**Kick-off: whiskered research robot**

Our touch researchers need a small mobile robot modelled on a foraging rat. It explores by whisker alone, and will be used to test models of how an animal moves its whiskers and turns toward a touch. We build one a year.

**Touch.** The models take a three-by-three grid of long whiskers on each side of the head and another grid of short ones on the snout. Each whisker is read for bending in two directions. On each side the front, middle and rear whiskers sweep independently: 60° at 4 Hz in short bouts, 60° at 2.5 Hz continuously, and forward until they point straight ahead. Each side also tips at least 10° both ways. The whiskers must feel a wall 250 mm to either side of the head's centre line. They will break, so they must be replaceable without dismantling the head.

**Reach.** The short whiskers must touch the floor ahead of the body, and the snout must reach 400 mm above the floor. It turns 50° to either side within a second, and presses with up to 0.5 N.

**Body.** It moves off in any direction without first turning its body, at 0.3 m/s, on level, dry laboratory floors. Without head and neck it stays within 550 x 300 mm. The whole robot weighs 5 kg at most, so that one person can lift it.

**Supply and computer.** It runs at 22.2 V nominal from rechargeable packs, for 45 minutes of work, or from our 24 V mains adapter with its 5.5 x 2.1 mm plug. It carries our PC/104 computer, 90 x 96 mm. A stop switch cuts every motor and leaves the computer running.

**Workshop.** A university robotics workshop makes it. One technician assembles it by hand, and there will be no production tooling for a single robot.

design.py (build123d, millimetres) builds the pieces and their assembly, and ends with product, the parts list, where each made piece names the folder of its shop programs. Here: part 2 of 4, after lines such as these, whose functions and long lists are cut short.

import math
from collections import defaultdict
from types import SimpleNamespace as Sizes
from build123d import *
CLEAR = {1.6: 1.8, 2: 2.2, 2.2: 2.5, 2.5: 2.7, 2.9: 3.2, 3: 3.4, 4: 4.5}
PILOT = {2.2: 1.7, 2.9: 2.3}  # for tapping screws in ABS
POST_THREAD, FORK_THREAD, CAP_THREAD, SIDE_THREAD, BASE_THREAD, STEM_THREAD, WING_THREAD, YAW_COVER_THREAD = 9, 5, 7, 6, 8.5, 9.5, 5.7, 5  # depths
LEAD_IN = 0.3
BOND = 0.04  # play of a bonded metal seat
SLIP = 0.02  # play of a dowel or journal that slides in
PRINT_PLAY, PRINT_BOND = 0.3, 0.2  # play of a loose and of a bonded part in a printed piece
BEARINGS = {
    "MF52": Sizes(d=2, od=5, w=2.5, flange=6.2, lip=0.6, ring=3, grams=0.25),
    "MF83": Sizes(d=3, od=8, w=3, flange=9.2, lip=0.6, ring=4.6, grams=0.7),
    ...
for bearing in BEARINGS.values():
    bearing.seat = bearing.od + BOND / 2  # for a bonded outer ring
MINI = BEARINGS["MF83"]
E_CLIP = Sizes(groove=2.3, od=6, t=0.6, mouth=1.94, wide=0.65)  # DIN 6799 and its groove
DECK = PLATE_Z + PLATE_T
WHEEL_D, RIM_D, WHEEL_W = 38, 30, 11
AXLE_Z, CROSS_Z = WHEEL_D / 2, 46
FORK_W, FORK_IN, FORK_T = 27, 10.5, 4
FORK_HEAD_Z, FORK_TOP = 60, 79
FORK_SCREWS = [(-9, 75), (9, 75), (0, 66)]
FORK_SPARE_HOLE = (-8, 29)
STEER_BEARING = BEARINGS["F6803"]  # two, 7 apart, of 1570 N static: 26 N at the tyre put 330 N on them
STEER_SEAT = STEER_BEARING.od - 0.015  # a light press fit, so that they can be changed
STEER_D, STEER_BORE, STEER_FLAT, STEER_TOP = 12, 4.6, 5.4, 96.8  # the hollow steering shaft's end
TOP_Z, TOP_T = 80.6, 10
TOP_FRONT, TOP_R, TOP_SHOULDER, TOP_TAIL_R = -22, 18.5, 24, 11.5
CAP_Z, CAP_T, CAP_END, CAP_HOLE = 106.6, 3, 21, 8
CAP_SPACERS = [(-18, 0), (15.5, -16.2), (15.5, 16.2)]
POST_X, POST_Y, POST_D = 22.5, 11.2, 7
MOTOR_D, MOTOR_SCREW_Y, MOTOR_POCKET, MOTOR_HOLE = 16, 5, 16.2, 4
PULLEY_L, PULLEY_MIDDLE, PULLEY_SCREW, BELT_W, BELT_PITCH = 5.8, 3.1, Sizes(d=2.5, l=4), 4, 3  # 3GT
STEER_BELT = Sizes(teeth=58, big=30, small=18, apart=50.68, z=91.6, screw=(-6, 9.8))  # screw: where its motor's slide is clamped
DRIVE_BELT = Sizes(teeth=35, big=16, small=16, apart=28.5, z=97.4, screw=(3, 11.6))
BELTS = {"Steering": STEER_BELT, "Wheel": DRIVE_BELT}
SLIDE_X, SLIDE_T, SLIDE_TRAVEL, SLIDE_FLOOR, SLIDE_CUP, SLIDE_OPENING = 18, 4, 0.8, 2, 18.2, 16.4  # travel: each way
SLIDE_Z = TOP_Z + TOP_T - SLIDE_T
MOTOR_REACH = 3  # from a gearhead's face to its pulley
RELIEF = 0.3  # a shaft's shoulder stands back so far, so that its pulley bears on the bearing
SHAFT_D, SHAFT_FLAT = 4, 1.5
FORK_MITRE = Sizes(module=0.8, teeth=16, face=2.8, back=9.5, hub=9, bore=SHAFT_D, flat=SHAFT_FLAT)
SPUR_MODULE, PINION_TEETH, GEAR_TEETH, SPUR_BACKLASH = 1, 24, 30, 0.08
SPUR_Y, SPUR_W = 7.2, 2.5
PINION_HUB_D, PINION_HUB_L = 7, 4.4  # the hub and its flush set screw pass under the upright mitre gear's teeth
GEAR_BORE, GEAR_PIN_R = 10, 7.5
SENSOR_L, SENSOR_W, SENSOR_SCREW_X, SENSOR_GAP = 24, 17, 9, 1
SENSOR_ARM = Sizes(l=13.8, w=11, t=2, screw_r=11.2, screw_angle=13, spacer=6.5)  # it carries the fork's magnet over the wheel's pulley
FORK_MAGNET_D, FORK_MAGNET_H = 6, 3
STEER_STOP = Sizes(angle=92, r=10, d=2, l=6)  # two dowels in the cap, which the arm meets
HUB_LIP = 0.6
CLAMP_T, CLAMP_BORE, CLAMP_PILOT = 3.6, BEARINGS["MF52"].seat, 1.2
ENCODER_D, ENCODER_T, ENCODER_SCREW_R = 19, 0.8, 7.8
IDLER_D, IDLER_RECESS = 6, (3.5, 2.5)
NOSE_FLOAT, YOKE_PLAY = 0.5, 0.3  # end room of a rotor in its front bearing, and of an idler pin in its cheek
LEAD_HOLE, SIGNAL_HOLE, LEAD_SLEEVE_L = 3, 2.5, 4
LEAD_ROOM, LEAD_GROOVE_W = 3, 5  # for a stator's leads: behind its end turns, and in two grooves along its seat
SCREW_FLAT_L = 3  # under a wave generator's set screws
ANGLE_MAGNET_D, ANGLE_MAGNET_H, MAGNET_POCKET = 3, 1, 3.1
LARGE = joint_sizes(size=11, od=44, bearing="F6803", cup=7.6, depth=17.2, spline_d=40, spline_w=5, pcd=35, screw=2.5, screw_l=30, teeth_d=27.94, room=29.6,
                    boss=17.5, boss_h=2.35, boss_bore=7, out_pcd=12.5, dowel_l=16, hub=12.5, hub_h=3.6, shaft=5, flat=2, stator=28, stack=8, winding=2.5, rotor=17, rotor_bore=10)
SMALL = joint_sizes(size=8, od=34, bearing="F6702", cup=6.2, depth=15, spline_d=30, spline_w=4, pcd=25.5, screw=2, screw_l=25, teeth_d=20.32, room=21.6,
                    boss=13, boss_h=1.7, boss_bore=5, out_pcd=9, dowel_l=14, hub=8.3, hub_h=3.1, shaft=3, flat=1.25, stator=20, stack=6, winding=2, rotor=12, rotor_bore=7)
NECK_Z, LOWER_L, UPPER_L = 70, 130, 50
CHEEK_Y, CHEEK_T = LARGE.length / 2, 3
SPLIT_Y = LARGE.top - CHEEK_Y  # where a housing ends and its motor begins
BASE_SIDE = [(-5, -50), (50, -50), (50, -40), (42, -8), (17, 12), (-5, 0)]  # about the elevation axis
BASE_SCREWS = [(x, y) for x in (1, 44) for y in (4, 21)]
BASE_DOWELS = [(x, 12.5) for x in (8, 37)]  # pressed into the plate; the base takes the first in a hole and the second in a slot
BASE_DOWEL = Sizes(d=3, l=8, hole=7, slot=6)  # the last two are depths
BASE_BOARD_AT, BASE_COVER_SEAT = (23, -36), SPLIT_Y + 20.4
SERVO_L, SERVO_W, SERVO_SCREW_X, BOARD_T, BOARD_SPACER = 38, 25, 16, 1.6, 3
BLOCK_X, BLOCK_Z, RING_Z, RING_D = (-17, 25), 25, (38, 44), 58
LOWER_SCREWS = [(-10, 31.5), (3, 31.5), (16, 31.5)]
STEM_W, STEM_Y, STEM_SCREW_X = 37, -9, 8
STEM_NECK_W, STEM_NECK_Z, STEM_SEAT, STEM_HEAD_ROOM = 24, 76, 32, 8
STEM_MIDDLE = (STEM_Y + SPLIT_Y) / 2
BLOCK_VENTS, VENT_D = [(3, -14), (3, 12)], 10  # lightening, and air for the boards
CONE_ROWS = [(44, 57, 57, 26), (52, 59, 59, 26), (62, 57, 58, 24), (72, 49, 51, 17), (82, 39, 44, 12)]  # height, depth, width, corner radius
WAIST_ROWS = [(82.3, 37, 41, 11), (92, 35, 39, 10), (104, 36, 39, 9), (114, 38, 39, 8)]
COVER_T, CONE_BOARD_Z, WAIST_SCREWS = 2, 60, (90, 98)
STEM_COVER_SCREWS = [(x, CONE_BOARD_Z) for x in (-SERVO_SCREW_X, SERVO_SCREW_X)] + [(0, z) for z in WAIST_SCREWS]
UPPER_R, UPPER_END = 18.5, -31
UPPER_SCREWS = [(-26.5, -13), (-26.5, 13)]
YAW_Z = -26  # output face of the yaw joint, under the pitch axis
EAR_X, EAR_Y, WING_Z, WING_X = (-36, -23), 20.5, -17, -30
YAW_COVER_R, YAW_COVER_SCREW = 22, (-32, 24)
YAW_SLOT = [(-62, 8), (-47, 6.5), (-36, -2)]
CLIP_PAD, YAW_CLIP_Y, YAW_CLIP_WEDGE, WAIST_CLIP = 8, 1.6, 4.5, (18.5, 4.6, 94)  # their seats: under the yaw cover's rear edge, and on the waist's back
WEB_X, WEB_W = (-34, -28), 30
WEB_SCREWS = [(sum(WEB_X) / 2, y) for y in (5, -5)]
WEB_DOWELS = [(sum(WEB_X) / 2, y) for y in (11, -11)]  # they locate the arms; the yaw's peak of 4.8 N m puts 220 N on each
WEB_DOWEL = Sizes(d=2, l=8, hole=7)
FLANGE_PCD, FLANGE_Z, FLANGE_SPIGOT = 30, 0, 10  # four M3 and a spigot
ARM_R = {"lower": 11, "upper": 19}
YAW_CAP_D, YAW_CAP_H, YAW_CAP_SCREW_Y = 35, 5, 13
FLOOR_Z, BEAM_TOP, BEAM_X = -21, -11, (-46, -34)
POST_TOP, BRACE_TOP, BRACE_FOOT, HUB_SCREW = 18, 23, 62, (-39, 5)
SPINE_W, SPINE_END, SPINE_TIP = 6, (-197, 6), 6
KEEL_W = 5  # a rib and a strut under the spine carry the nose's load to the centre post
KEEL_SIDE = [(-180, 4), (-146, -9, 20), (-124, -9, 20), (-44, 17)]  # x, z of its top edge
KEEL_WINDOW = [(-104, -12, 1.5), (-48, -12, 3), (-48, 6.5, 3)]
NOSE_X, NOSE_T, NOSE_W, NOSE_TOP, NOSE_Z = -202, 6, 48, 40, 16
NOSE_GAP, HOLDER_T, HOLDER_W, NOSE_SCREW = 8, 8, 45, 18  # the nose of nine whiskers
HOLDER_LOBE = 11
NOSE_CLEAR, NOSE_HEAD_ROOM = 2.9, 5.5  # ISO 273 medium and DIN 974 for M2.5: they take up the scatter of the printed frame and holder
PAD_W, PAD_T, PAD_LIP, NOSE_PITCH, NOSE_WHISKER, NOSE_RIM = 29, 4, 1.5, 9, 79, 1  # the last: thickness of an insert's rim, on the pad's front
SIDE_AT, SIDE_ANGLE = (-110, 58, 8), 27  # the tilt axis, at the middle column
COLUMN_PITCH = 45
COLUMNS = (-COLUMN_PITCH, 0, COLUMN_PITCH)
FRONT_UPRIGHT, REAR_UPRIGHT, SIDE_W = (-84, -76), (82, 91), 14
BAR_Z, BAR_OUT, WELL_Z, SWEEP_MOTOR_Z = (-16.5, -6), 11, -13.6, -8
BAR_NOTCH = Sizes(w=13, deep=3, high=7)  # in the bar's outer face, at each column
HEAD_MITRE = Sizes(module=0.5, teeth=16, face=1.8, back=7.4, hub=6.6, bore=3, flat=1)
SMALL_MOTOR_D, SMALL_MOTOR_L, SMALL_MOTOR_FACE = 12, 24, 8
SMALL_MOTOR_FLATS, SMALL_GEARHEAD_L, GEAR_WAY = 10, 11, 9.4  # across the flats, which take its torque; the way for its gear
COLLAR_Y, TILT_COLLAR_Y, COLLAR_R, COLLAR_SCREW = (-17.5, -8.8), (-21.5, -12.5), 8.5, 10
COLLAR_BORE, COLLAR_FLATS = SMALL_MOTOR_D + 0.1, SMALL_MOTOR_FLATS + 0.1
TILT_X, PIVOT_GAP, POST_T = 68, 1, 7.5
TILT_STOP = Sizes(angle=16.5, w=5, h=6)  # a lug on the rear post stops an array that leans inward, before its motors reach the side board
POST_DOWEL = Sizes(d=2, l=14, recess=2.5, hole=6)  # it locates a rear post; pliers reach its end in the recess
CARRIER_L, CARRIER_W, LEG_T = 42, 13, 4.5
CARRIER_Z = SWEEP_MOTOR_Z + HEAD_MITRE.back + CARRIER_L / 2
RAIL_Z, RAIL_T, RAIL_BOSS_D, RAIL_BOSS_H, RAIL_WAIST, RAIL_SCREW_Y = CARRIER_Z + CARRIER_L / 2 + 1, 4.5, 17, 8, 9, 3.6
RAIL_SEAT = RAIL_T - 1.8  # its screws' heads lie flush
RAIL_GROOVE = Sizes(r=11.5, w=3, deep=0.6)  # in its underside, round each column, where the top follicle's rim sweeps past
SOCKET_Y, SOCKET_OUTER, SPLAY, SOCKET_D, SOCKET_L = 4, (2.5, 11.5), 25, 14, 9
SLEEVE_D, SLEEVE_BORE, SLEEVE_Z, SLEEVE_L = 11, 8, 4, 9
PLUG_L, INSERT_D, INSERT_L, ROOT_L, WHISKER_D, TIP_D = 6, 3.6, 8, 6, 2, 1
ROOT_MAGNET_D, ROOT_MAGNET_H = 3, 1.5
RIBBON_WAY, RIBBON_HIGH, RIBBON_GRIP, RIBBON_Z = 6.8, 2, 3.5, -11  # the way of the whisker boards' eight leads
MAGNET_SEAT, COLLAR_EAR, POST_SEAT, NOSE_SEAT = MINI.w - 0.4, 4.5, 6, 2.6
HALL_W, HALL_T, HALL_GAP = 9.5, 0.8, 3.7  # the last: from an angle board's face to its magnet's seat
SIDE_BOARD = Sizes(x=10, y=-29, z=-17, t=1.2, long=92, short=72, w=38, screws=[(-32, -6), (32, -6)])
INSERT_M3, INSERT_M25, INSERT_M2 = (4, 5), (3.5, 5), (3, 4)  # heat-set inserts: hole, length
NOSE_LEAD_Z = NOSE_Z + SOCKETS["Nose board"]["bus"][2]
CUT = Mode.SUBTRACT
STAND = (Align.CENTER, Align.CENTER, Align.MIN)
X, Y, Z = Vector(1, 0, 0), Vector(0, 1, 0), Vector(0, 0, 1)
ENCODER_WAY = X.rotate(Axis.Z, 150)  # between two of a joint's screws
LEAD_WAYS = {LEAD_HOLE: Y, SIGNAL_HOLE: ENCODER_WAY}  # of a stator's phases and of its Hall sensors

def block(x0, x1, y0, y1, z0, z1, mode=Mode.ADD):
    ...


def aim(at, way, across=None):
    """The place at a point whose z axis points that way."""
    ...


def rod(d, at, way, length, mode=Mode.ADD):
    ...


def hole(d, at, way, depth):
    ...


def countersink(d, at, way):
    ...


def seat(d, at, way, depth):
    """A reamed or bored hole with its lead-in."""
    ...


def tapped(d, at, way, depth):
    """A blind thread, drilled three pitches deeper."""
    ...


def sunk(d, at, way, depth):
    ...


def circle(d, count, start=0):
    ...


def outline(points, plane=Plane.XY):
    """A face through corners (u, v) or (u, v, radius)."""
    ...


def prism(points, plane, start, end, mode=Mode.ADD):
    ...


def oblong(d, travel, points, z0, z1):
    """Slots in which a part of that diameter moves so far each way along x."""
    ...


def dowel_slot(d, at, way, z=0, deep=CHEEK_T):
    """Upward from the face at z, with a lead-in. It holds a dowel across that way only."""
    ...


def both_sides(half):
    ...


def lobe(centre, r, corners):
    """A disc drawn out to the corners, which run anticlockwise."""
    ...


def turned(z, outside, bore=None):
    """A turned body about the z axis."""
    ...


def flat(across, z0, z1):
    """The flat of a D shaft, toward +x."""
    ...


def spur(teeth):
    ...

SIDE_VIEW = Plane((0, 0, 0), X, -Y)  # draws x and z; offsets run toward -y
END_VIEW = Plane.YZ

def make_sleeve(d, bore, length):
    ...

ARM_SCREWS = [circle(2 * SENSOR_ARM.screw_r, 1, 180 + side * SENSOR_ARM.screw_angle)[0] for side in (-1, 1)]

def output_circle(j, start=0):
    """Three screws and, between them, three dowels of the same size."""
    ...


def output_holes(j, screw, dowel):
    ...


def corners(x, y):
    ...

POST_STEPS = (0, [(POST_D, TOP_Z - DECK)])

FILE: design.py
def make_drive_post():
    with BuildPart() as post:
        turned(*POST_STEPS)
        tapped(3, (0, 0, 0), Z, POST_THREAD)
        tapped(3, (0, 0, TOP_Z - DECK), -Z, POST_THREAD)
    return post.part


CAP_SPACER_STEPS = (0, [(4.5, CAP_Z - TOP_Z - TOP_T)], [(CLEAR[2.5], CAP_Z - TOP_Z - TOP_T)])


def make_cap_spacer():
    return make_shaft(CAP_SPACER_STEPS)


def slide_screws(belt, x=0):
    return both_sides([(x + belt.screw[0], belt.screw[1])])


def make_top_plate():
    top = TOP_Z + TOP_T
    with BuildPart() as plate:
        with BuildSketch(Plane.XY.offset(TOP_Z)):
            with Locations((TOP_FRONT + TOP_R, 0)):
                Circle(TOP_R)
            add(lobe((STEER_BELT.apart, 0), TOP_TAIL_R, [(TOP_SHOULDER, TOP_R), (TOP_FRONT + TOP_R, TOP_R), (TOP_FRONT + TOP_R, -TOP_R), (TOP_SHOULDER, -TOP_R)]))
        extrude(amount=TOP_T)
        block(SLIDE_X, STEER_BELT.apart + TOP_R, -TOP_R, TOP_R, SLIDE_Z, top, CUT)
        seat(STEER_SEAT, (0, 0, top), -Z, TOP_T)
        countersink(STEER_SEAT + 2 * LEAD_IN, (0, 0, TOP_Z), Z)
        for belt in BELTS.values():
            oblong(SLIDE_OPENING, SLIDE_TRAVEL, [(belt.apart, 0)], TOP_Z, SLIDE_Z)
            oblong(CLEAR[2.5], SLIDE_TRAVEL, slide_screws(belt, belt.apart), TOP_Z, SLIDE_Z)
        for side in (-1, 1):
            sunk(3, (POST_X, side * POST_Y, SLIDE_Z), -Z, TOP_T)
        for x, y in CAP_SPACERS:
            tapped(2.5, (x, y, top), -Z, CAP_THREAD)
    return plate.part


def slide_height(belt):
    return belt.z - MOTOR_REACH + SLIDE_FLOOR - SLIDE_Z


def make_slide(belt):
    """About its motor's axis, its sole on z = 0. The wheel's has a cup, which lifts the gearhead to its belt."""
    high = slide_height(belt)
    with BuildPart() as slide:
        if belt is STEER_BELT:
            extrude(lobe((0, 0), TOP_TAIL_R - 0.5, both_sides([(-10, 13.5, 2)])), SLIDE_T)
        else:
            prism(both_sides([(-9.4, 15, 5), (9.4, 15, 5)]), Plane.XY, 0, SLIDE_T)
            rod(SLIDE_CUP, (0, 0, 0), Z, high)
        seat(MOTOR_POCKET, (0, 0, 0), Z, high - SLIDE_FLOOR)
        Hole(MOTOR_HOLE / 2)
        for x, y in corners(0, MOTOR_SCREW_Y):
            sunk(2, (x, y, high), -Z, SLIDE_FLOOR)
        with Locations(*slide_screws(belt)):
            Hole(2.5 / 2)
    return slide.part


def make_sensor_arm():
    a = SENSOR_ARM
    with BuildPart() as arm:
        extrude(lobe((0, 0), a.w / 2, both_sides([(-a.l, a.w / 2, 2.5)])), a.t)
        Hole((FORK_MAGNET_D + BOND / 2) / 2)
        for x, y in ARM_SCREWS:
            sunk(2, (x, y, a.t), -Z, a.t)
    return arm.part


STOP_DOWELS = both_sides([tuple(Vector(-STEER_STOP.r, (SENSOR_ARM.w + STEER_STOP.d) / 2).rotate(Axis.Z, -STEER_STOP.angle))[:2]])


def make_drive_cap():
    with BuildPart() as cap:
        prism(both_sides([(TOP_FRONT, TOP_R, TOP_R - 1), (CAP_END, TOP_R + 1.5, 5)]), Plane.XY, 0, CAP_T)
        Hole(CAP_HOLE / 2)
        for x, y in CAP_SPACERS:
            sunk(2.5, (x, y, CAP_T), -Z, CAP_T)
        for d, points in ((2, corners(SENSOR_SCREW_X, 0)), (STEER_STOP.d, STOP_DOWELS)):
            with Locations(*points):
                Hole(d / 2)
    return cap.part


FORK_HEAD_STEPS = (FORK_HEAD_Z, [(36, FORK_TOP), (STEER_BEARING.ring, TOP_Z - STEER_BEARING.lip), (STEER_BEARING.d, STEER_BELT.z - RELIEF), (STEER_D, STEER_TOP)],
                   [(MINI.seat, FORK_HEAD_Z + MINI.w), (STEER_BORE, STEER_TOP - MINI.w), (MINI.seat, STEER_TOP)])


def make_fork_head():
    with BuildPart() as head:
        turned(*FORK_HEAD_STEPS)
        block(-FORK_W / 2, FORK_W / 2, -FORK_IN, FORK_IN, FORK_HEAD_Z, CAP_Z, Mode.INTERSECT)
        flat(STEER_FLAT, STEER_BELT.z - RELIEF, CAP_Z)
        for side in (-1, 1):
            for x, z in FORK_SCREWS:
                tapped(2.5, (x, side * FORK_IN, z), -side * Y, FORK_THREAD)
    return head.part


def make_fork_plate():
    """Drawn flat, y upright, its inner face on z = 0."""
    with BuildPart() as plate:
        with BuildSketch():
            with Locations((0, AXLE_Z)):
                Circle(FORK_W / 2)
            add(outline([(-FORK_W / 2, AXLE_Z), (FORK_W / 2, AXLE_Z), (FORK_W / 2, FORK_TOP, 1), (-FORK_W / 2, FORK_TOP, 1)]))
        extrude(amount=FORK_T)
        for y in (AXLE_Z, CROSS_Z):
            seat(MINI.seat, (0, y, 0), Z, FORK_T)
        for x, y in FORK_SCREWS:
            sunk(2.5, (x, y, FORK_T), -Z, FORK_T)
        hole(2.5, (*FORK_SPARE_HOLE, 0), Z, FORK_T)
    return plate.part


FORK_SHOULDER = FORK_IN - MINI.lip
FORK_FREE_SHOULDER = FORK_SHOULDER - RELIEF  # on the spur gears' side, so that the plates don't clamp a shaft through its bearings
FORK_SHAFT_STEPS = (-FORK_SHOULDER - MINI.w, [(MINI.d, -FORK_SHOULDER), (SHAFT_D - BOND / 2, FORK_FREE_SHOULDER), (MINI.d, FORK_SHOULDER + MINI.w)])
FORK_SHAFT_FLATS = [(-FORK_SHOULDER, FORK_FREE_SHOULDER)]
DRIVE_SHAFT_END = DRIVE_BELT.z + PULLEY_L
DRIVE_SHAFT_STEPS = (CROSS_Z + 5, [(SHAFT_D, DRIVE_SHAFT_END)])
DRIVE_SHAFT_FLATS = [(CROSS_Z + 5, CROSS_Z + FORK_MITRE.back), (DRIVE_BELT.z - RELIEF, DRIVE_SHAFT_END)]
GEAR_SPACER_STEPS = (CROSS_Z + FORK_MITRE.back, [(6, FORK_HEAD_Z - MINI.lip)], [(SHAFT_D + 0.1, FORK_HEAD_Z - MINI.lip)])  # it takes the mitre gear's thrust to the bearing


def make_shaft(steps, flats=(), across=SHAFT_FLAT):
    with BuildPart() as shaft:
        turned(*steps)
        for z0, z1 in flats:
            flat(across, z0, z1)
    return shaft.part


def make_fork_shaft():
    return make_shaft(FORK_SHAFT_STEPS, FORK_SHAFT_FLATS)


def make_drive_shaft():
    return make_shaft(DRIVE_SHAFT_STEPS, DRIVE_SHAFT_FLATS)


def make_gear_spacer():
    return make_shaft(GEAR_SPACER_STEPS)


PINION_STEPS = (SPUR_Y - PINION_HUB_L, [(PINION_HUB_D, SPUR_Y), (SPUR_MODULE * (PINION_TEETH + 2), SPUR_Y + SPUR_W)], [(SHAFT_D, SPUR_Y + SPUR_W)])
GEAR_STEPS = (SPUR_Y, [(SPUR_MODULE * (GEAR_TEETH + 2), SPUR_Y + SPUR_W)], [(GEAR_BORE, SPUR_Y + SPUR_W)])
WHEEL_HUB_END = SPUR_Y + SPUR_W - RELIEF  # it stays behind the axle's free shoulder
WHEEL_HUB_STEPS = (-SPUR_Y - SPUR_W, [(8, -WHEEL_W / 2), (RIM_D, WHEEL_W / 2), (21, SPUR_Y), (GEAR_BORE - BOND, WHEEL_HUB_END)], [(SHAFT_D, WHEEL_HUB_END)])


def make_pinion():
    with BuildPart() as pinion:
        turned(*PINION_STEPS)
        extrude(spur(PINION_TEETH), SPUR_Y + SPUR_W, mode=Mode.INTERSECT)
        hole(2, (0, 0, SPUR_Y - PINION_HUB_L / 2), X, PINION_HUB_D)
    return pinion.part


def make_wheel_gear():
    with BuildPart() as gear:
        turned(*GEAR_STEPS)
        extrude(spur(GEAR_TEETH), SPUR_Y + SPUR_W, mode=Mode.INTERSECT)
        hole(2, (GEAR_PIN_R, 0, SPUR_Y), Z, SPUR_W)
    return gear.part


def make_wheel_hub():
    with BuildPart() as hub:
        turned(*WHEEL_HUB_STEPS)
        hole(2, (GEAR_PIN_R, 0, SPUR_Y), -Z, SPUR_Y + WHEEL_W / 2)
    return hub.part


# ---------------------------------------------------------------- Neck joints
def output_hub_steps(j):
    b = BEARINGS[j.bearing]
    pilot = [(j.boss_bore - SLIP, j.clamp)] if j.boss_bore > CLAMP_BORE else []
    return 0, [(b.ring, HUB_LIP), (b.d, j.cup), *pilot, (CLAMP_BORE - BOND, j.clamp + CLAMP_PILOT)]


def make_output_hub(j):
    """The dowels are pressed into it alone; its pilots centre cup and clamp plate."""
    with BuildPart() as hub:
        turned(*output_hub_steps(j))
        output_holes(j, CLEAR[j.screw], j.screw)
        for x, y in output_circle(j)[1]:
            countersink(j.screw + 2 * LEAD_IN, (x, y, 0), Z)
    return hub.part


def clamp_plate_steps(j):
    return j.clamp, [(j.boss, j.clamp + CLAMP_T)], [(CLAMP_BORE, j.clamp + CLAMP_T)]


def make_clamp_plate(j):
    with BuildPart() as plate:
        turned(*clamp_plate_steps(j))
        output_holes(j, j.screw, CLEAR[j.screw])
    return plate.part


def rotor_shaft_steps(j):
    """A shoulder and a clip locate it in the rear bearing; its nose floats in the front one."""
    b, stack_top = BEARINGS["MF52"], j.stack_z + j.stack
    nose = j.clamp + CLAMP_T + b.lip
    return nose - b.w, [(b.d - SLIP / 2, nose + NOSE_FLOAT), (j.shaft - BOND / 2, j.spline_top), (j.rotor_bore - BOND, stack_top), (j.rotor_bore + 1.5, stack_top + 1), (MINI.ring - 0.4, j.wall - MINI.lip), (MINI.d, j.back + 1.7)]


def screw_flat(j):
    return j.set_screws - SCREW_FLAT_L / 2, j.set_screws + SCREW_FLAT_L / 2


def make_rotor_shaft(j):
    with BuildPart() as shaft:
        turned(*rotor_shaft_steps(j))
        with PolarLocations(0, 2, angular_range=180):
            flat(j.flat, *screw_flat(j))
        hole(MINI.d, (0, 0, j.back), Z, E_CLIP.wide)
        rod(E_CLIP.groove, (0, 0, j.back), Z, E_CLIP.wide)
    return shaft.part


def motor_can_steps(j):
    return (j.spline_top, [(j.spline_d - BOND, j.top + 0.2), (j.od, j.back - 1), (ENCODER_D + 1 - BOND, j.back)],
            [(j.stator + 0.8, j.spline_top + 0.7), (j.stator + BOND, j.stack_z + j.stack), (j.stator - 1.4, j.wall), (MINI.seat, j.back)])


def lead_grooves(j):
    """The ends of each groove's middle line."""
    end = j.stator / 2 + LEAD_ROOM - LEAD_GROOVE_W / 2
    return [(way * (end - LEAD_GROOVE_W), way * end) for way in LEAD_WAYS.values()]


def make_motor_housing(j):
    with BuildPart() as can:
        turned(*motor_can_steps(j))
        with PolarLocations(j.pcd / 2, 6):
            Hole(CLEAR[j.screw] / 2)
        with BuildSketch(Plane.XY.offset(j.spline_top)):
            for start, end in lead_grooves(j):
                SlotCenterPoint((start + end) / 2, end, LEAD_GROOVE_W)
        extrude(amount=j.wall - j.spline_top, mode=CUT)
        for d, way in LEAD_WAYS.items():
            hole(d, way * j.rotor / 2 + Z * j.leads, way, j.od)
    return can.part


def end_cap_steps(j):
    return j.back - 1, [(j.od, j.cap_end)], [(ENCODER_D + 1, j.encoder + ENCODER_T), (12.4, j.idler), (BEARINGS["MF106"].seat, j.cap_end)]


def make_end_cap(j):
    with BuildPart() as cap:
        turned(*end_cap_steps(j))
        for x, y in circle(j.pcd, 6):
            hole(CLEAR[j.screw], (x, y, j.back - 1), Z, j.length)
            hole(j.head_room, (x, y, j.seat), Z, j.length)
        for x, y in corners(0, ENCODER_SCREW_R):
            hole(1.6, (x, y, j.encoder + ENCODER_T), Z, j.length)
        hole(SIGNAL_HOLE, (0, 0, j.signals), ENCODER_WAY, j.od)
    return cap.part


IDLER_STEPS = (-3.5, [(IDLER_D, -0.4 - YOKE_PLAY), (BEARINGS["MF106"].ring, -YOKE_PLAY), (IDLER_D - BOND, CHEEK_T)])


def make_idler_pin():
    """z = 0 on the cheek's inner face; a magnet sits in its tip. It is pushed home in its bearing, and bonded in the cheek where it then stands."""
    with BuildPart() as pin:
        turned(*IDLER_STEPS)
        hole(MAGNET_POCKET, (0, 0, IDLER_STEPS[0]), Z, ANGLE_MAGNET_H)
        hole(IDLER_RECESS[0], (0, 0, CHEEK_T), -Z, IDLER_RECESS[1])
    return pin.part


def joint_bores(j, at):
    """Seats for the output bearing and the circular spline, with room for the cup."""
    with Locations(at):
        seat(BEARINGS[j.bearing].seat, (0, 0, j.face), Z, j.cup)
        hole(j.room, (0, 0, j.floor), Z, j.depth + 2)
        seat(j.spline_d, (0, 0, j.top), -Z, j.top - j.spline)
        for x, y in circle(j.pcd, 6):
            tapped(j.screw, (x, y, j.spline), -Z, j.thread)


ELEVATION_JOINT = aim((0, CHEEK_Y, 0), -Y, Z) * Rot(0, 0, 120)  # in the base, about the elevation axis
PITCH_JOINT = aim((0, -CHEEK_Y, LOWER_L), Y, Z)  # in the lower link
YAW_JOINT = Pos(-UPPER_L, 0, YAW_Z) * Rot(0, 0, -90)  # in the upper link


# ---------------------------------------------------------------- Neck links
def base_side():
    with BuildSketch() as side:
        Circle(LARGE.od / 2)
        add(outline([(x, z, 12 * (z in (-40, -8))) for x, z in BASE_SIDE]))
        fillet([v for v in side.vertices() if abs(math.hypot(v.X, v.Y) - LARGE.od / 2) < 0.01 and abs(v.Y) > 1], 8)
    return side.sketch


def make_neck_base():
    foot = DECK - NECK_Z
    with BuildPart() as base:
        extrude(SIDE_VIEW.offset(SPLIT_Y) * base_side(), LARGE.face - LARGE.top)
        joint_bores(LARGE, ELEVATION_JOINT)
        for x, y in BASE_SCREWS:
            tapped(4, (x, y, foot), Z, BASE_THREAD)
        seat(BASE_DOWEL.d + SLIP, (*BASE_DOWELS[0], foot), Z, BASE_DOWEL.hole)
        dowel_slot(BASE_DOWEL.d, BASE_DOWELS[1], X, foot, BASE_DOWEL.slot)
        for x, _ in corners(SERVO_SCREW_X, 0):
            tapped(2.5, (BASE_BOARD_AT[0] + x, -SPLIT_Y, BASE_BOARD_AT[1]), Y, SIDE_THREAD)
    return base.part


def make_base_cover():
    foot, face, board = DECK - NECK_Z, CHEEK_Y - 1.2, SPLIT_Y + BOARD_SPACER + BOARD_T
    with BuildPart() as cover:
        extrude(SIDE_VIEW.offset(SPLIT_Y + 0.2) * base_side(), face - SPLIT_Y - 0.2)
        prism([(-3, foot), (48, foot), (48, -40, 10), (40.2, -9, 10), (16, 10), (-3, -2)], SIDE_VIEW, 0, face - COVER_T, CUT)
        hole(LARGE.od + 2 * PRINT_PLAY, (0, 0, 0), -Y, CHEEK_Y)
        block(-30, -5, -CHEEK_Y, 0, -30, 0, CUT)
        block(-30, 26, -CHEEK_Y, 0, 6, 30, CUT)
        block(-30, 60, -CHEEK_Y, 0, foot, foot + PRINT_PLAY, CUT)
        for x, _ in corners(SERVO_SCREW_X, 0):
            at = (BASE_BOARD_AT[0] + x, -board, BASE_BOARD_AT[1])
            rod(5.6, at, -Y, face - board)
            rod(8, Vector(at) - Y * 10, -Y, face - board - 10)
            hole(CLEAR[2.5], at, -Y, face)
            hole(5, (at[0], -BASE_COVER_SEAT, at[2]), -Y, face)
        block(38, 55, -18, 0, -32, -18, CUT)  # cable way
    return cover.part


def cheek_holes(j, output):
    """The output's screws and dowels, or the idler pin's seat. Three radial slots centre a cheek and share the torque, wherever the dowels stand."""
    if output:
        screws, dowels = output_circle(j, 90)
        for x, y in screws:
            sunk(j.screw, (x, y, CHEEK_T), -Z, CHEEK_T) if j is LARGE else hole(CLEAR[j.screw], (x, y, 0), Z, CHEEK_T)
        for at in dowels:
            dowel_slot(j.screw, at, at)
    else:
        seat(IDLER_D, (0, 0, 0), Z, CHEEK_T)


def make_lower_cheek(output):
    """Drawn flat, y along the link, its inner face on z = 0."""
    way = -1 if output else 1
    with BuildPart() as cheek:
        front, back = sorted(way * x for x in BLOCK_X)
        extrude(lobe((0, 0), LARGE.od / 2, [(back, RING_Z[0] - 0.2, 1), (front, RING_Z[0] - 0.2, 1)]), CHEEK_T)
        cheek_holes(LARGE, output)
        for x, y in LOWER_SCREWS:
            sunk(2.5, (way * x, y, CHEEK_T), -Z, CHEEK_T)
        if not output:  # a key reaches the joint's screws through these
            with PolarLocations(LARGE.pcd / 2, 6):
                Hole(3 / 2)
    return cheek.part


def make_link_block():
    with BuildPart() as link:
        prism([(x, y, 1) for x, y in both_sides([(BLOCK_X[0], CHEEK_Y), (BLOCK_X[1], CHEEK_Y)])], Plane.XY, BLOCK_Z, RING_Z[0])
        rod(RING_D, (0, 0, RING_Z[0]), Z, RING_Z[1] - RING_Z[0])
        for side in (-1, 1):
            hole(CLEAR[4], (side * STEM_SCREW_X, STEM_MIDDLE, BLOCK_Z), Z, RING_Z[1])
            hole(STEM_HEAD_ROOM, (side * STEM_SCREW_X, STEM_MIDDLE, BLOCK_Z), Z, STEM_SEAT - BLOCK_Z)
            for x, z in LOWER_SCREWS:
                tapped(2.5, (x, side * CHEEK_Y, z), -side * Y, SIDE_THREAD)
        for x, y in BLOCK_VENTS:
            hole(VENT_D, (x, y, BLOCK_Z), Z, RING_Z[1])
    return link.part


def make_pitch_housing():
    half = [(STEM_W / 2, RING_Z[1]), (STEM_W / 2, STEM_NECK_Z - 8, 4), (STEM_NECK_W / 2, STEM_NECK_Z, 8), (STEM_NECK_W / 2, LOWER_L)]
    with BuildPart() as housing:
        with BuildSketch(SIDE_VIEW.offset(-SPLIT_Y)) as side:
            add(outline(half + [(-p[0], *p[1:]) for p in reversed(half)]))
            with Locations((0, LOWER_L)):
                Circle(LARGE.od / 2)
            fillet([v for v in side.vertices() if abs(abs(v.X) - STEM_NECK_W / 2) < 0.01 and v.Y > WAIST_SCREWS[1]], 8)
        extrude(amount=SPLIT_Y - STEM_Y)
        rod(LARGE.od, (0, SPLIT_Y, LOWER_L), -Y, LARGE.top - LARGE.face)
        joint_bores(LARGE, PITCH_JOINT)
        for x, z in STEM_COVER_SCREWS:
            hole(2.5, (x, SPLIT_Y, z), -Y, SPLIT_Y - STEM_Y)
        for side in (-1, 1):
            tapped(4, (side * STEM_SCREW_X, STEM_MIDDLE, RING_Z[1]), Z, STEM_THREAD)
    return housing.part


def skin(rows, wall=0):
    """Sections of a cover; with a wall, those of the room inside it."""
    return [Plane.XY.offset(z) * outline([(x, y, r - wall) for x, y in both_sides([(wall - depth / 2, width / 2 - wall), (depth / 2 - wall, width / 2 - wall)])]) for z, depth, width, r in rows]


def stem_face(side):
    return SPLIT_Y if side > 0 else STEM_Y


def cover_seat(side, screw):
    """Where a cover's screw bears, so that it enters the stem by 5."""
    return stem_face(side) + side * (screw - 5)


CONE_SCREW, WAIST_SCREW = {1: 20, -1: 16}, {1: 16, -1: 12}
CLIP_AT, CLIP_W, CLIP_Z = 246, 11, (39, 57)

def make_neck_cone(side):
    board = stem_face(side) + side * (BOARD_SPACER + BOARD_T)
    with BuildPart() as cone:
        loft(skin(CONE_ROWS, COVER_T), mode=Mode.ADD)
        for x, _ in corners(SERVO_SCREW_X, 0):
            rod(5.6, (x, board, CONE_BOARD_Z), side * Y, RING_D, CUT)
            rod(8, (x, cover_seat(side, CONE_SCREW[side]) - side * 2, CONE_BOARD_Z), side * Y, RING_D, CUT)
        room = cone.part
        loft(skin(CONE_ROWS), mode=Mode.REPLACE)
        add(room, mode=CUT)
        extrude(skin(CONE_ROWS[-1:], COVER_T - 0.5)[0], 2, dir=-Z, mode=CUT)  # a blunt rim
        block(-RING_D, RING_D, side * 0.1, -side * RING_D, 0, LOWER_L, CUT)
        for x, _ in corners(SERVO_SCREW_X, 0):
            hole(CLEAR[2.5], (x, board, CONE_BOARD_Z), side * Y, RING_D)
            hole(5, (x, cover_seat(side, CONE_SCREW[side]), CONE_BOARD_Z), side * Y, RING_D)
        block(21, RING_D, -9, 9, 49, 60, CUT)  # cable way in the back
    return cone.part


def make_waist_cover(side):
    with BuildPart() as cover:
        loft(skin(WAIST_ROWS))
        loft(skin(WAIST_ROWS, COVER_T), mode=CUT)
        with BuildSketch(SIDE_VIEW.offset(-stem_face(side))):
            with Locations((0, sum(WAIST_SCREWS) / 2)):
                SlotCenterToCenter(WAIST_SCREWS[1] - WAIST_SCREWS[0], 7.6, 90)
        extrude(amount=WAIST_ROWS[1][2] / 2 - 0.6 - side * stem_face(side), dir=side * Y)
        for z in WAIST_SCREWS:
            hole(CLEAR[2.5], (0, 0, z), side * Y, RING_D)
            hole(5, (0, cover_seat(side, WAIST_SCREW[side]), z), side * Y, RING_D)
        block(-RING_D, RING_D, side * 0.1, -side * RING_D, 0, LOWER_L, CUT)
        hole(LARGE.od + 2 * PRINT_PLAY, (0, -RING_D, LOWER_L), Y, 2 * RING_D)
        if side > 0:
            block(7, RING_D, 0, RING_D, 100, LOWER_L, CUT)  # the pitch motor's leads
            with Locations(WAIST_CLIP):
                block(-COVER_T, 0, -CLIP_PAD / 2, CLIP_PAD / 2, -CLIP_PAD / 2, CLIP_PAD / 2)
    return cover.part


def make_cone_clip():
    with BuildPart() as clip:
        with Locations(Rot(0, 0, CLIP_AT)):
            block(RING_D / 2 - 4, RING_D / 2 + 5, -CLIP_W / 2, CLIP_W / 2, *CLIP_Z)
        loft(skin(CONE_ROWS, -0.05), mode=CUT)
        hole(RING_D + 2 * PRINT_PLAY, (0, 0, RING_Z[0]), Z, RING_Z[1] - RING_Z[0] + PRINT_PLAY)
    return clip.part


def make_upper_cheek(output):
    """Drawn flat, its inner face on z = 0."""
    way = 1 if output else -1
    with BuildPart() as cheek:
        extrude(lobe((0, 0), UPPER_R, [(way * UPPER_END, way * UPPER_R, 1), (way * UPPER_END, -way * UPPER_R, 1)]), CHEEK_T)
        cheek_holes(LARGE, output)
        for x, y in UPPER_SCREWS:
            sunk(2.5, (way * x, y, CHEEK_T), -Z, CHEEK_T)
    return cheek.part


def make_yaw_housing():
    top, (front, back) = YAW_Z + SMALL.top, EAR_X
    with BuildPart() as housing:
        extrude(Plane.XY.offset(WING_Z) * lobe((-UPPER_L, 0), SMALL.od / 2, [(front, -CHEEK_Y), (back, -CHEEK_Y), (back, -EAR_Y), (WING_X, -EAR_Y, 5.5), (WING_X, EAR_Y, 5.5), (back, EAR_Y), (back, CHEEK_Y), (front, CHEEK_Y)]), top - WING_Z)
        rod(SMALL.od, (-UPPER_L, 0, WING_Z), -Z, WING_Z - YAW_Z - SMALL.face)
        joint_bores(SMALL, YAW_JOINT)
        for side in (-1, 1):
            block(front, back, side * EAR_Y, side * CHEEK_Y, top, UPPER_R)
            tapped(2, (YAW_COVER_SCREW[0], side * YAW_COVER_SCREW[1], UPPER_R), -Z, YAW_COVER_THREAD)
            (x, low), (_, high) = UPPER_SCREWS
            tapped(2.5, (x, side * CHEEK_Y, low), -side * Y, WING_THREAD)
            hole(2.5, (x, side * CHEEK_Y, high), -side * Y, CHEEK_Y - EAR_Y)
    return housing.part


def make_yaw_cover():
    end, wide, centre = UPPER_END - PRINT_PLAY, CHEEK_Y + CHEEK_T, (-UPPER_L, 0)
    with BuildPart() as cover:
        extrude(Plane.XY.offset(WING_Z) * lobe(centre, YAW_COVER_R, [(EAR_X[0] - 1, -wide), (EAR_X[1], -wide), (EAR_X[1], wide), (EAR_X[0] - 1, wide)]), UPPER_R + COVER_T - WING_Z)
        fillet(cover.edges().group_by(Axis.Z)[-1], 1.5)
        inner = CHEEK_Y + PRINT_PLAY
        extrude(Plane.XY.offset(WING_Z) * lobe(centre, YAW_COVER_R - COVER_T, [(EAR_X[0] - 0.5, -inner), (0, -inner), (0, inner), (EAR_X[0] - 0.5, inner)]), UPPER_R - WING_Z, mode=CUT)
        block(end, 0, -wide, wide, WING_Z, UPPER_R + 0.1, CUT)
        hole(SMALL.od + 2 * PRINT_PLAY, (*centre, 0), Z, 30)
        with Locations(*both_sides([YAW_COVER_SCREW])):
            Hole(CLEAR[2] / 2)
        x, wedge = EAR_X[1], YAW_CLIP_WEDGE
        prism([(x, UPPER_R + 0.1), (x - wedge - 1, UPPER_R + 0.1), (x - wedge - 1, UPPER_R - wedge), (x - wedge, UPPER_R - wedge), (x, UPPER_R)], SIDE_VIEW, -YAW_CLIP_Y - CLIP_PAD / 2, CLIP_PAD / 2 - YAW_CLIP_Y)
        with BuildSketch(SIDE_VIEW):
            with BuildLine() as path:
                ThreePointArc(*YAW_SLOT)
            SlotArc(path.edge(), 2.4)
        extrude(amount=wide, both=True, mode=CUT)
    return cover.part


def make_yoke_arm(which):
    """Drawn flat, its inner face on z = 0."""
    with BuildPart() as arm:
        extrude(lobe((0, 0), ARM_R[which], [(WEB_X[0], WEB_W / 2, 1), (WEB_X[0], -WEB_W / 2, 1)]), CHEEK_T)
        cheek_holes(SMALL, which == "lower")
        with Locations(*WEB_SCREWS):
            Hole(CLEAR[2.5] / 2)
        seat(WEB_DOWEL.d + SLIP, (*WEB_DOWELS[0], 0), Z, CHEEK_T)
        dowel_slot(WEB_DOWEL.d, WEB_DOWELS[1], Y)
        if which == "upper":
            with Locations(*corners(0, YAW_CAP_SCREW_Y)):
                Hole(2 / 2)
    return arm.part


FLANGE_SCREWS = [(y, FLANGE_Z + z) for y, z in circle(FLANGE_PCD, 4, 45)]
WEB_ENDS = [(YAW_Z, Z), (YAW_Z + SMALL.length, -Z)]  # and the way into each


def make_yoke_web():
    with BuildPart() as web:
        block(*WEB_X, -WEB_W / 2, WEB_W / 2, YAW_Z, YAW_Z + SMALL.length)
        hole(FLANGE_SPIGOT, (WEB_X[1], 0, FLANGE_Z), -X, 10)
        for y, z in FLANGE_SCREWS:
            sunk(3, (WEB_X[1], y, z), -X, 10)
        for z, way in WEB_ENDS:
            for x, y in WEB_SCREWS:
                tapped(2.5, (x, y, z), way, SIDE_THREAD)
            for x, y in WEB_DOWELS:
                seat(WEB_DOWEL.d, (x, y, z), way, WEB_DOWEL.hole)
    return web.part


def make_yaw_cap():
    with BuildPart() as cap:
        Cylinder(YAW_CAP_D / 2, YAW_CAP_H - 2, align=STAND)
        fillet(cap.edges().group_by(Axis.Z)[-1], 1.5)
        rod(19, (-3, 0, 0), Z, YAW_CAP_H)
        fillet(cap.edges().group_by(Axis.Z)[-1], 1.2)
        with Locations(*corners(0, YAW_CAP_SCREW_Y)):
            Hole(CLEAR[2] / 2)
    return cap.part


# ---------------------------------------------------------------- Head
def side_frame_place(side):
    return Pos(SIDE_AT[0], side * SIDE_AT[1], SIDE_AT[2]) * Rot(0, 0, side * SIDE_ANGLE)


def motor_room(x, y0, y1, z):
    """For a small gearmotor where it has its flats."""
    with BuildPart() as room:
        rod(COLLAR_BORE, (x, y0, z), Y, y1 - y0)
        block(x - COLLAR_R, x + COLLAR_R, y0, y1, z - COLLAR_FLATS / 2, z + COLLAR_FLATS / 2, Mode.INTERSECT)
    return room.part


def collar(x, y0, y1, z, way):
    """A slit collar for a small gearmotor, with its ear on that side."""
    y = (y0 + y1) / 2
    rod(2 * COLLAR_R, (x, y0, z), Y, y1 - y0)
    block(x, x + way * (COLLAR_SCREW + 3), y0, y1, z - COLLAR_R, z + COLLAR_EAR)
    add(motor_room(x, y0, y1, z), mode=CUT)
    block(x, x + way * (COLLAR_SCREW + 3), y0, y1, z + 0.6, z + 1.6, CUT)
    hole(CLEAR[2.2], (x + way * COLLAR_SCREW, y, z + 1), Z, COLLAR_R)
    hole(4.6, (x + way * COLLAR_SCREW, y, z + COLLAR_EAR), Z, COLLAR_R)
    hole(PILOT[2.2], (x + way * COLLAR_SCREW, y, z + 1), -Z, 7)


FRONT_POST = FRONT_UPRIGHT[0] - PIVOT_GAP
REAR_POST = REAR_UPRIGHT[1] + PIVOT_GAP
POST_MIDDLE = REAR_POST + POST_T / 2
POST_SCREWS = [(POST_MIDDLE, y) for y in (-5, 5)]
NOSE_SCREWS = [(y, NOSE_Z + z) for y, z in corners(NOSE_SCREW, NOSE_SCREW)]


def make_head_frame():
    floor, beam, pads = FLOOR_Z - SIDE_AT[2], BEAM_TOP - SIDE_AT[2], SIDE_BOARD.z - SIDE_AT[2]
    corner = [tuple((side_frame_place(1) * Pos(x, y)).position)[:2] for x, y in ((REAR_UPRIGHT[0] - 4, 9), (REAR_POST + POST_T, 9), (REAR_POST + POST_T, -9), (REAR_UPRIGHT[0] + 4, -9))]
    with BuildPart() as frame:
        # The right half: beam, floor bar, tilt motor's pedestal and front pivot
        prism([(BEAM_X[0], 0), (BEAM_X[0], corner[0][1] - 4), *corner[:3], (BEAM_X[1], corner[2][1] - 8), (BEAM_X[1], 0)], Plane.XY, FLOOR_Z, BEAM_TOP)
        block(NOSE_X, BEAM_X[0], 0, 4, FLOOR_Z, SIDE_BOARD.z - 1)
        block(NOSE_X, SPINE_END[0], 0, 10, FLOOR_Z, SPINE_END[1])
        with Locations(side_frame_place(1)):
            block(-COLUMN_PITCH - 18, TILT_X, SIDE_BOARD.y - 4, SIDE_BOARD.y + 4, floor, pads - 1)
            for x, y in ((SIDE_BOARD.x + u, SIDE_BOARD.y + v) for u, v in SIDE_BOARD.screws):
                block(x - 3, x + 3, y, SIDE_BOARD.y, floor, pads - 1)
                rod(6.6, (x, y, floor), Z, pads - floor)
                hole(INSERT_M2[0], (x, y, floor), Z, pads - floor)
            block(TILT_X - COLLAR_R, TILT_X + COLLAR_R, *TILT_COLLAR_Y, floor, 0)
            collar(TILT_X, *TILT_COLLAR_Y, 0, 1)
            hole(COLLAR_BORE, (TILT_X, -SMALL_MOTOR_FACE, 0), -Y, SMALL_GEARHEAD_L)  # the gears' thrust seats the gearhead on this shoulder
            block(FRONT_POST - 20, FRONT_POST, -20, 7, floor, 0)
            rod(SIDE_W, (FRONT_POST, 0, 0), -X, 20)
            seat(MINI.seat, (FRONT_POST, 0, 0), -X, 5)
            for x, y in POST_SCREWS:
                hole(CLEAR[2.2], (x, y, floor), Z, beam - floor)
                hole(4.6, (x, y, floor), Z, POST_SEAT)
            block(POST_MIDDLE - 2, POST_MIDDLE + 2, *(y for _, y in POST_SCREWS), floor, floor + POST_DOWEL.recess, CUT)
            hole(POST_DOWEL.d, (POST_MIDDLE, 0, floor), Z, beam - floor)
        prism([(BRACE_FOOT, FLOOR_Z), (corner[1][1] + 1, FLOOR_Z), (corner[1][1] + 1, BEAM_TOP - 2), (corner[1][1] - 8, FLOOR_Z + 4, 8)], END_VIEW, BEAM_X[0] - 20, 0, CUT)
        block(NOSE_X - 30, 0, -30, 0, FLOOR_Z, NOSE_TOP, CUT)
        block(NOSE_X - 30, NOSE_X, 0, 30, FLOOR_Z, NOSE_TOP, CUT)
        block(NOSE_X, SPINE_END[0] + 40, 0, SPINE_W / 2 + PRINT_PLAY, SPINE_END[1], NOSE_TOP, CUT)
        hole(PILOT[2.2], (HUB_SCREW[0], BRACE_FOOT, BEAM_TOP), -Z, 7)
        mirror(about=Plane.XZ)
        # Keel with its strut, centre post with the flange for the neck, and the nose plate
        with BuildSketch(SIDE_VIEW) as keel:
            add(outline([(KEEL_SIDE[0][0], FLOOR_Z), (KEEL_SIDE[-1][0], FLOOR_Z), *KEEL_SIDE[::-1]]))
            add(outline(KEEL_WINDOW), mode=CUT)
        extrude(keel.sketch, KEEL_W / 2, both=True)
        block(BEAM_X[0] + 2, BEAM_X[1], -WEB_W / 2, WEB_W / 2, BEAM_TOP, POST_TOP)
        rod(FLANGE_SPIGOT - PRINT_PLAY, (BEAM_X[1], 0, FLANGE_Z), X, 2)
        for y, z in FLANGE_SCREWS:
            hole(INSERT_M3[0], (BEAM_X[1], y, z), -X, INSERT_M3[1] + 2.5)
        for x, y in both_sides([HUB_SCREW]):
            hole(PILOT[2.2], (x, y, POST_TOP), -Z, 8)
        prism([(-NOSE_W / 2, FLOOR_Z), (NOSE_W / 2, FLOOR_Z), (NOSE_W / 2, NOSE_TOP, 3), (-NOSE_W / 2, NOSE_TOP, 3)], END_VIEW, NOSE_X - NOSE_T, NOSE_X)
        for y, z in NOSE_SCREWS:
            hole(INSERT_M25[0], (NOSE_X - NOSE_T, y, z), X, NOSE_T)
        hole(7, (NOSE_X, 0, NOSE_LEAD_Z), -X, NOSE_T)  # the nose board's lead
        hole(PILOT[2.2], (*SPINE_END[:1], 0, SPINE_END[1]), -Z, 11.5)
    return frame.part


def make_brace():
    foot = BEAM_TOP + 4
    half = [(WEB_W / 2 + 0.5, POST_TOP), (BRACE_FOOT - 12, BEAM_TOP), (BRACE_FOOT + 4, BEAM_TOP), (BRACE_FOOT + 4, foot, 1), (BRACE_FOOT - 6, foot, 3), (WEB_W / 2 + 5, BRACE_TOP, 6)]
    with BuildPart() as brace:
        prism(half + [(-p[0], *p[1:]) for p in reversed(half)], END_VIEW, BEAM_X[0] + 2, BEAM_X[1] - 0.5)
        with Locations(*both_sides([HUB_SCREW, (HUB_SCREW[0], BRACE_FOOT)])):
            Hole(CLEAR[2.2] / 2)
    return brace.part


SPINE_TOP, SPINE_STEP = BRACE_TOP + 4, -72


def make_spine():
    x, z = SPINE_END
    with BuildPart() as spine:
        prism([(BEAM_X[1] - 0.5, BRACE_TOP), (BEAM_X[1] - 0.5, SPINE_TOP), (SPINE_STEP, SPINE_TOP), (x + 6, z + SPINE_TIP), (x - 4, z + SPINE_TIP), (x - 4, z), (x + 20, z), (SPINE_STEP, SPINE_TOP - 8), (BEAM_X[0], SPINE_TOP - 8), (BEAM_X[0], BRACE_TOP)], SIDE_VIEW, -10, 10)
        prism(both_sides([(0, 10), (SPINE_STEP + 2, 10, 3), (SPINE_STEP - 6, SPINE_W / 2, 6), (NOSE_X, SPINE_W / 2)]), Plane.XY, FLOOR_Z, NOSE_TOP, Mode.INTERSECT)
        with Locations(*both_sides([HUB_SCREW]), (x, 0)):
            Hole(CLEAR[2.2] / 2)
    return spine.part


def make_rear_post(side):
    beam, x1 = BEAM_TOP - SIDE_AT[2], REAR_POST + POST_T
    with BuildPart() as post:
        prism([(-9, beam), (9, beam), (9, 2), (17, 7, 3), (17, 15, 3), (6, 15, 2), (3, 9), (-9, 9, 5)], END_VIEW, REAR_POST, x1)
        prism([(10, 7.5, 2), (17, 7.5, 3), (17, 15, 3), (10, 15, 2)], END_VIEW, REAR_UPRIGHT[0] + 2, REAR_POST)  # outward stop for the side frame
        leaning, face, low = END_VIEW.rotated((TILT_STOP.angle, 0, 0)), SIDE_W / 2, BAR_Z[0]
        for y, start, end in ((0, REAR_POST, x1), (face, REAR_UPRIGHT[0] + 2, REAR_POST)):  # inward stop, which the upright's foot meets
            prism([(y, low), (face + TILT_STOP.w, low, 2), (face + TILT_STOP.w, low + TILT_STOP.h, 2), (y, low + TILT_STOP.h)], leaning, start, end)
        seat(MINI.seat, (REAR_POST, 0, 0), X, POST_T)
        hall_recess(aim((x1 - 1.2, 0, 0), X, Y), 2)
        for x, y in POST_SCREWS:
            hole(PILOT[2.2], (x, y, beam), Z, 7)
        hole(POST_DOWEL.d + SLIP, (POST_MIDDLE, 0, beam), Z, POST_DOWEL.hole)
        if side < 0:
            mirror(about=Plane.XZ, mode=Mode.REPLACE)
    return post.part


def hall_recess(at, depth):
    with Locations(at):
        Box(HALL_W + PRINT_PLAY, HALL_W + PRINT_PLAY, depth, align=STAND, mode=CUT)


RAIL_SCREWS = [(sum(upright) / 2, y) for upright in (FRONT_UPRIGHT, REAR_UPRIGHT) for y in (-RAIL_SCREW_Y, RAIL_SCREW_Y)]
TILT_BOSS = TILT_X + HEAD_MITRE.back


def make_side_frame(side):
    w, (low, high) = SIDE_W / 2, BAR_Z
    upright = [(w, low, 2), (w, 5, 8), (w - 2, 12, 8), (w - 2, RAIL_Z - 18, 8), (w, RAIL_Z - 11, 8), (w, RAIL_Z)]
    with BuildPart() as frame:
        prism([(-w, low, 2), (BAR_OUT, low, 2), (BAR_OUT, high, 3), (-w, high)], END_VIEW, FRONT_UPRIGHT[1], REAR_UPRIGHT[0])
        block(TILT_X - 12, REAR_UPRIGHT[0], -w, BAR_OUT, high - 3.5, high, CUT)
        for x0, x1 in (FRONT_UPRIGHT, REAR_UPRIGHT):
            prism(upright + [(-p[0], *p[1:]) for p in reversed(upright)], END_VIEW, x0, x1)
        prism([(FRONT_UPRIGHT[1], high), (FRONT_UPRIGHT[1] + 16, high), (FRONT_UPRIGHT[1], 14)], SIDE_VIEW, -2.5, 2.5)
        prism([(-4.5, low), (4.5, low), (4.5, 4.5, 4), (-4.5, 4.5, 4)], END_VIEW, TILT_BOSS, REAR_UPRIGHT[0])
        for x in COLUMNS:
            prism([(x - 8, -SMALL_MOTOR_FACE), (x + 8, -SMALL_MOTOR_FACE), (x + 8, w + 1, 4), (x - 8, w + 1, 4)], Plane.XY, low, high + 4)  # the motor stops against its back
            block(x - COLLAR_SCREW - 3, x + 8, COLLAR_Y[0], -w + 2, low, SWEEP_MOTOR_Z - 2)
            collar(x, *COLLAR_Y, SWEEP_MOTOR_Z, -1)
            add(motor_room(x, COLLAR_Y[1], -SMALL_MOTOR_FACE, SWEEP_MOTOR_Z), mode=CUT)
            hole(10.6, (x, 0, WELL_Z), Z, 20)
            block(x - GEAR_WAY / 2, x + GEAR_WAY / 2, -SMALL_MOTOR_FACE, 0, WELL_Z, 0, CUT)
            seat(MINI.seat, (x, 0, WELL_Z), -Z, 5)
            block(x - BAR_NOTCH.w / 2, x + BAR_NOTCH.w / 2, BAR_OUT - BAR_NOTCH.deep, BAR_OUT, high - BAR_NOTCH.high, high, CUT)
        hole(3 + PRINT_BOND, (FRONT_UPRIGHT[0], 0, 0), X, 7)
        with Locations(aim((0, 0, 0), X, Z)):
            add(d_shaft_room(TILT_BOSS, REAR_UPRIGHT[1]), mode=CUT)
        for x, y in RAIL_SCREWS:
            hole(PILOT[2.2], (x, y, RAIL_Z), -Z, 8)
        if side < 0:
            mirror(about=Plane.XZ, mode=Mode.REPLACE)
    return frame.part


def d_shaft_room(z0, z1):
    """A printed hole for a 3 mm shaft with a flat."""
    with BuildPart() as room:
        rod(3 + PRINT_BOND, (0, 0, z0), Z, z1 - z0)
        flat(HEAD_MITRE.flat + PRINT_BOND / 2, z0, z1)
    return room.part


def make_rail():
    w, boss, waist = SIDE_W / 2, RAIL_BOSS_D / 2, RAIL_WAIST / 2
    x0, x1 = FRONT_UPRIGHT[0], REAR_UPRIGHT[1]
    stations = [(x0 + 9, w), *((x, boss) for x in COLUMNS), (x1 - 11, w)]
    edge = [p for a, b in zip(stations, stations[1:]) for p in (a, ((a[0] + b[0]) / 2, waist))] + stations[-1:]
    with BuildPart() as rail:
        with BuildSketch():
            with BuildLine():
                for side in (-1, 1):
                    for (xa, ya), (xb, yb) in zip(edge, edge[1:]):  # the edge waves in arcs that meet smoothly
                        middle = ((xa + xb) / 2, side * (ya + yb) / 2)
                        TangentArc((xa, side * ya), middle, tangent=(1, 0))
                        TangentArc((xb, side * yb), middle, tangent=(-1, 0))
                Polyline((edge[0][0], w), (x0 + 1.5, w), (x0, w - 1.5), (x0, 1.5 - w), (x0 + 1.5, -w), (edge[0][0], -w))
                Polyline((edge[-1][0], w), (x1 - 1.5, w), (x1, w - 1.5), (x1, 1.5 - w), (x1 - 1.5, -w), (edge[-1][0], -w))
            make_face()
        extrude(amount=RAIL_T)
        for x in COLUMNS:
            prism([(x + u, v, 1.5) for u, v in both_sides([(-w, w), (w, w)])], Plane.XY, RAIL_T, RAIL_BOSS_H)
            seat(MINI.seat, (x, 0, 0), Z, RAIL_BOSS_H)
            hall_recess(Pos(x, 0, MAGNET_SEAT + HALL_GAP), 3)
        with BuildSketch():
            with Locations(*((x, 0) for x in COLUMNS)):
                Circle(RAIL_GROOVE.r + RAIL_GROOVE.w / 2)
                Circle(RAIL_GROOVE.r - RAIL_GROOVE.w / 2, mode=CUT)
        extrude(amount=RAIL_GROOVE.deep, mode=CUT)
        for x, y in RAIL_SCREWS:
            hole(CLEAR[2.2], (x, y, 0), Z, RAIL_T)
            hole(4.6, (x, y, RAIL_SEAT), Z, RAIL_T)
    return rail.part


def sockets():
    """Where each follicle's board lies in a carrier; z is the whisker's direction."""
    y, z = SOCKET_OUTER
    return [Pos(0, y if k else SOCKET_Y, k * z) * Rot(k * SPLAY - 90, 0, 0) for k in (-1, 0, 1)]


CARRIER_BACK = [(-1, CARRIER_L / 2 - LEG_T), (2.2, 6)]  # y, z of its upper half


def make_carrier_back():
    """It covers the sensor boards; their lead leaves at its lower end."""
    (y0, z0), (y1, z1) = CARRIER_BACK
    face = [(y0 + 0.1, z0 - 0.3), (y1, z1), (y1, -z1), (y0 + 0.1, 0.3 - z0)]
    with BuildPart() as back:
        prism([(y - BOND, z) for y, z in face] + [(y - 1.3, z) for y, z in reversed(face)], END_VIEW, -CARRIER_W / 2, CARRIER_W / 2)
        block(-RIBBON_WAY / 2, RIBBON_WAY / 2, -LEG_T, y1, RIBBON_Z - RIBBON_HIGH / 2, RIBBON_Z + RIBBON_HIGH / 2, CUT)
    return back.part


def make_carrier():
    end, leg = CARRIER_L / 2, CARRIER_L / 2 - LEG_T
    half = [(9.5, 6), (5, end), (-LEG_T, end, 1.5), (-LEG_T, leg), *CARRIER_BACK]
    with BuildPart() as carrier:
        prism(half + [(p[0], -p[1], *p[2:]) for p in reversed(half)], END_VIEW, -CARRIER_W / 2, CARRIER_W / 2)
        with Locations(*sockets()):
            rod(SOCKET_D, (0, 0, 2), Z, SOCKET_L - 2)
            hole(SLEEVE_D + PRINT_BOND, (0, 0, SLEEVE_Z), Z, SLEEVE_L + 3)
            hole(SLEEVE_BORE, (0, 0, 0), Z, SLEEVE_L)
            hall_recess(Pos(0, 0, HALL_T - 8), 8)
        block(-RIBBON_WAY / 2, RIBBON_WAY / 2, 0, SOCKET_Y - 0.4, RIBBON_Z, -RIBBON_Z, CUT)
        block(-10, 10, -10, 20, end, end + 3, CUT)
        block(-10, 10, -10, 20, -end, -end - 3, CUT)
        add(d_shaft_room(-end, 2 - leg), mode=CUT)
        hole(3 + PRINT_BOND, (0, 0, leg - 2), Z, CARRIER_L)
    return carrier.part


COLUMN_SHAFT_STEPS = (WELL_Z + MINI.lip - MINI.w, [(MINI.d, WELL_Z + MINI.lip), (4.2, WELL_Z + MINI.lip + 0.6), (3, CARRIER_Z - CARRIER_L / 2 + LEG_T - 0.5)])
COLUMN_SHAFT_FLATS = [(SWEEP_MOTOR_Z + 3, CARRIER_Z)]
COLUMN_PIN_STEPS = (-PIVOT_GAP - LEG_T + 0.5, [(3, -PIVOT_GAP), (4.2, -MINI.lip), (MINI.d, MAGNET_SEAT)])  # z = 0 on the face that holds its bearing
TILT_SHAFT_STEPS = (TILT_X + 3.2, [(3, REAR_UPRIGHT[1]), (4.2, REAR_POST - MINI.lip), (MINI.d, REAR_POST + MAGNET_SEAT)])
TILT_SHAFT_FLATS = [(TILT_X, REAR_UPRIGHT[1])]


def make_column_shaft():
    return make_shaft(COLUMN_SHAFT_STEPS, COLUMN_SHAFT_FLATS, HEAD_MITRE.flat)


def make_pivot_pin():
    return make_shaft(COLUMN_PIN_STEPS)


def make_tilt_shaft():
    return make_shaft(TILT_SHAFT_STEPS, TILT_SHAFT_FLATS, HEAD_MITRE.flat)


def make_follicle_sleeve():
    with BuildPart() as sleeve:
        turned(0, [(SLEEVE_D, SLEEVE_L)], [(SLEEVE_BORE - 1, SLEEVE_L - PLUG_L), (SLEEVE_BORE, SLEEVE_L)])
    return sleeve.part


def make_follicle_plug():
    return make_sleeve(SLEEVE_BORE - BOND, INSERT_D + BOND, PLUG_L)


def make_root_insert():
    with BuildPart() as insert:
        turned(0, [(INSERT_D + 1, INSERT_L - PLUG_L), (INSERT_D, INSERT_L)])
        hole(WHISKER_D + PRINT_BOND, (0, 0, INSERT_L), -Z, ROOT_L)
    return insert.part


def make_whisker(length, root=ROOT_L):
    """Along z."""
    with BuildPart() as whisker:
        rod(WHISKER_D, (0, 0, 0), -Z, root)
        with BuildSketch():
            Circle(WHISKER_D / 2)
        with BuildSketch(Plane((0, (TIP_D - WHISKER_D) / 2, length))):  # the taper leans to one side, so that it prints lying flat
            Circle(TIP_D / 2)
        loft()
    return whisker.part


NOSE_GRID = [(i * NOSE_PITCH, k * NOSE_PITCH) for i in (-1, 0, 1) for k in (-1, 0, 1)]
NOSE_ROOT = PAD_T + PAD_LIP - ROOT_MAGNET_H


def make_nose_holder():
    """z points forward, from the face that lies on the nose board."""
    with BuildPart() as holder:
        with BuildSketch():
            RectangleRounded(HOLDER_W, HOLDER_W, 6)
            with Locations(*corners(NOSE_SCREW, NOSE_SCREW)):
                Circle(HOLDER_LOBE / 2)
        extrude(amount=HOLDER_T)
        chamfer(holder.edges().group_by(Axis.Z)[-1], 1.2)
        for width, depth in ((PAD_W + PRINT_BOND, HOLDER_T - PAD_LIP), (PAD_W - 4, HOLDER_T)):
            with BuildSketch():
                RectangleRounded(width, width, 3)
            extrude(amount=depth, mode=CUT)
        for x, y in corners(NOSE_SCREW, NOSE_SCREW):
            hole(NOSE_CLEAR, (x, y, 0), Z, HOLDER_T)
            hole(NOSE_HEAD_ROOM, (x, y, HOLDER_T), -Z, NOSE_SEAT)
    return holder.part
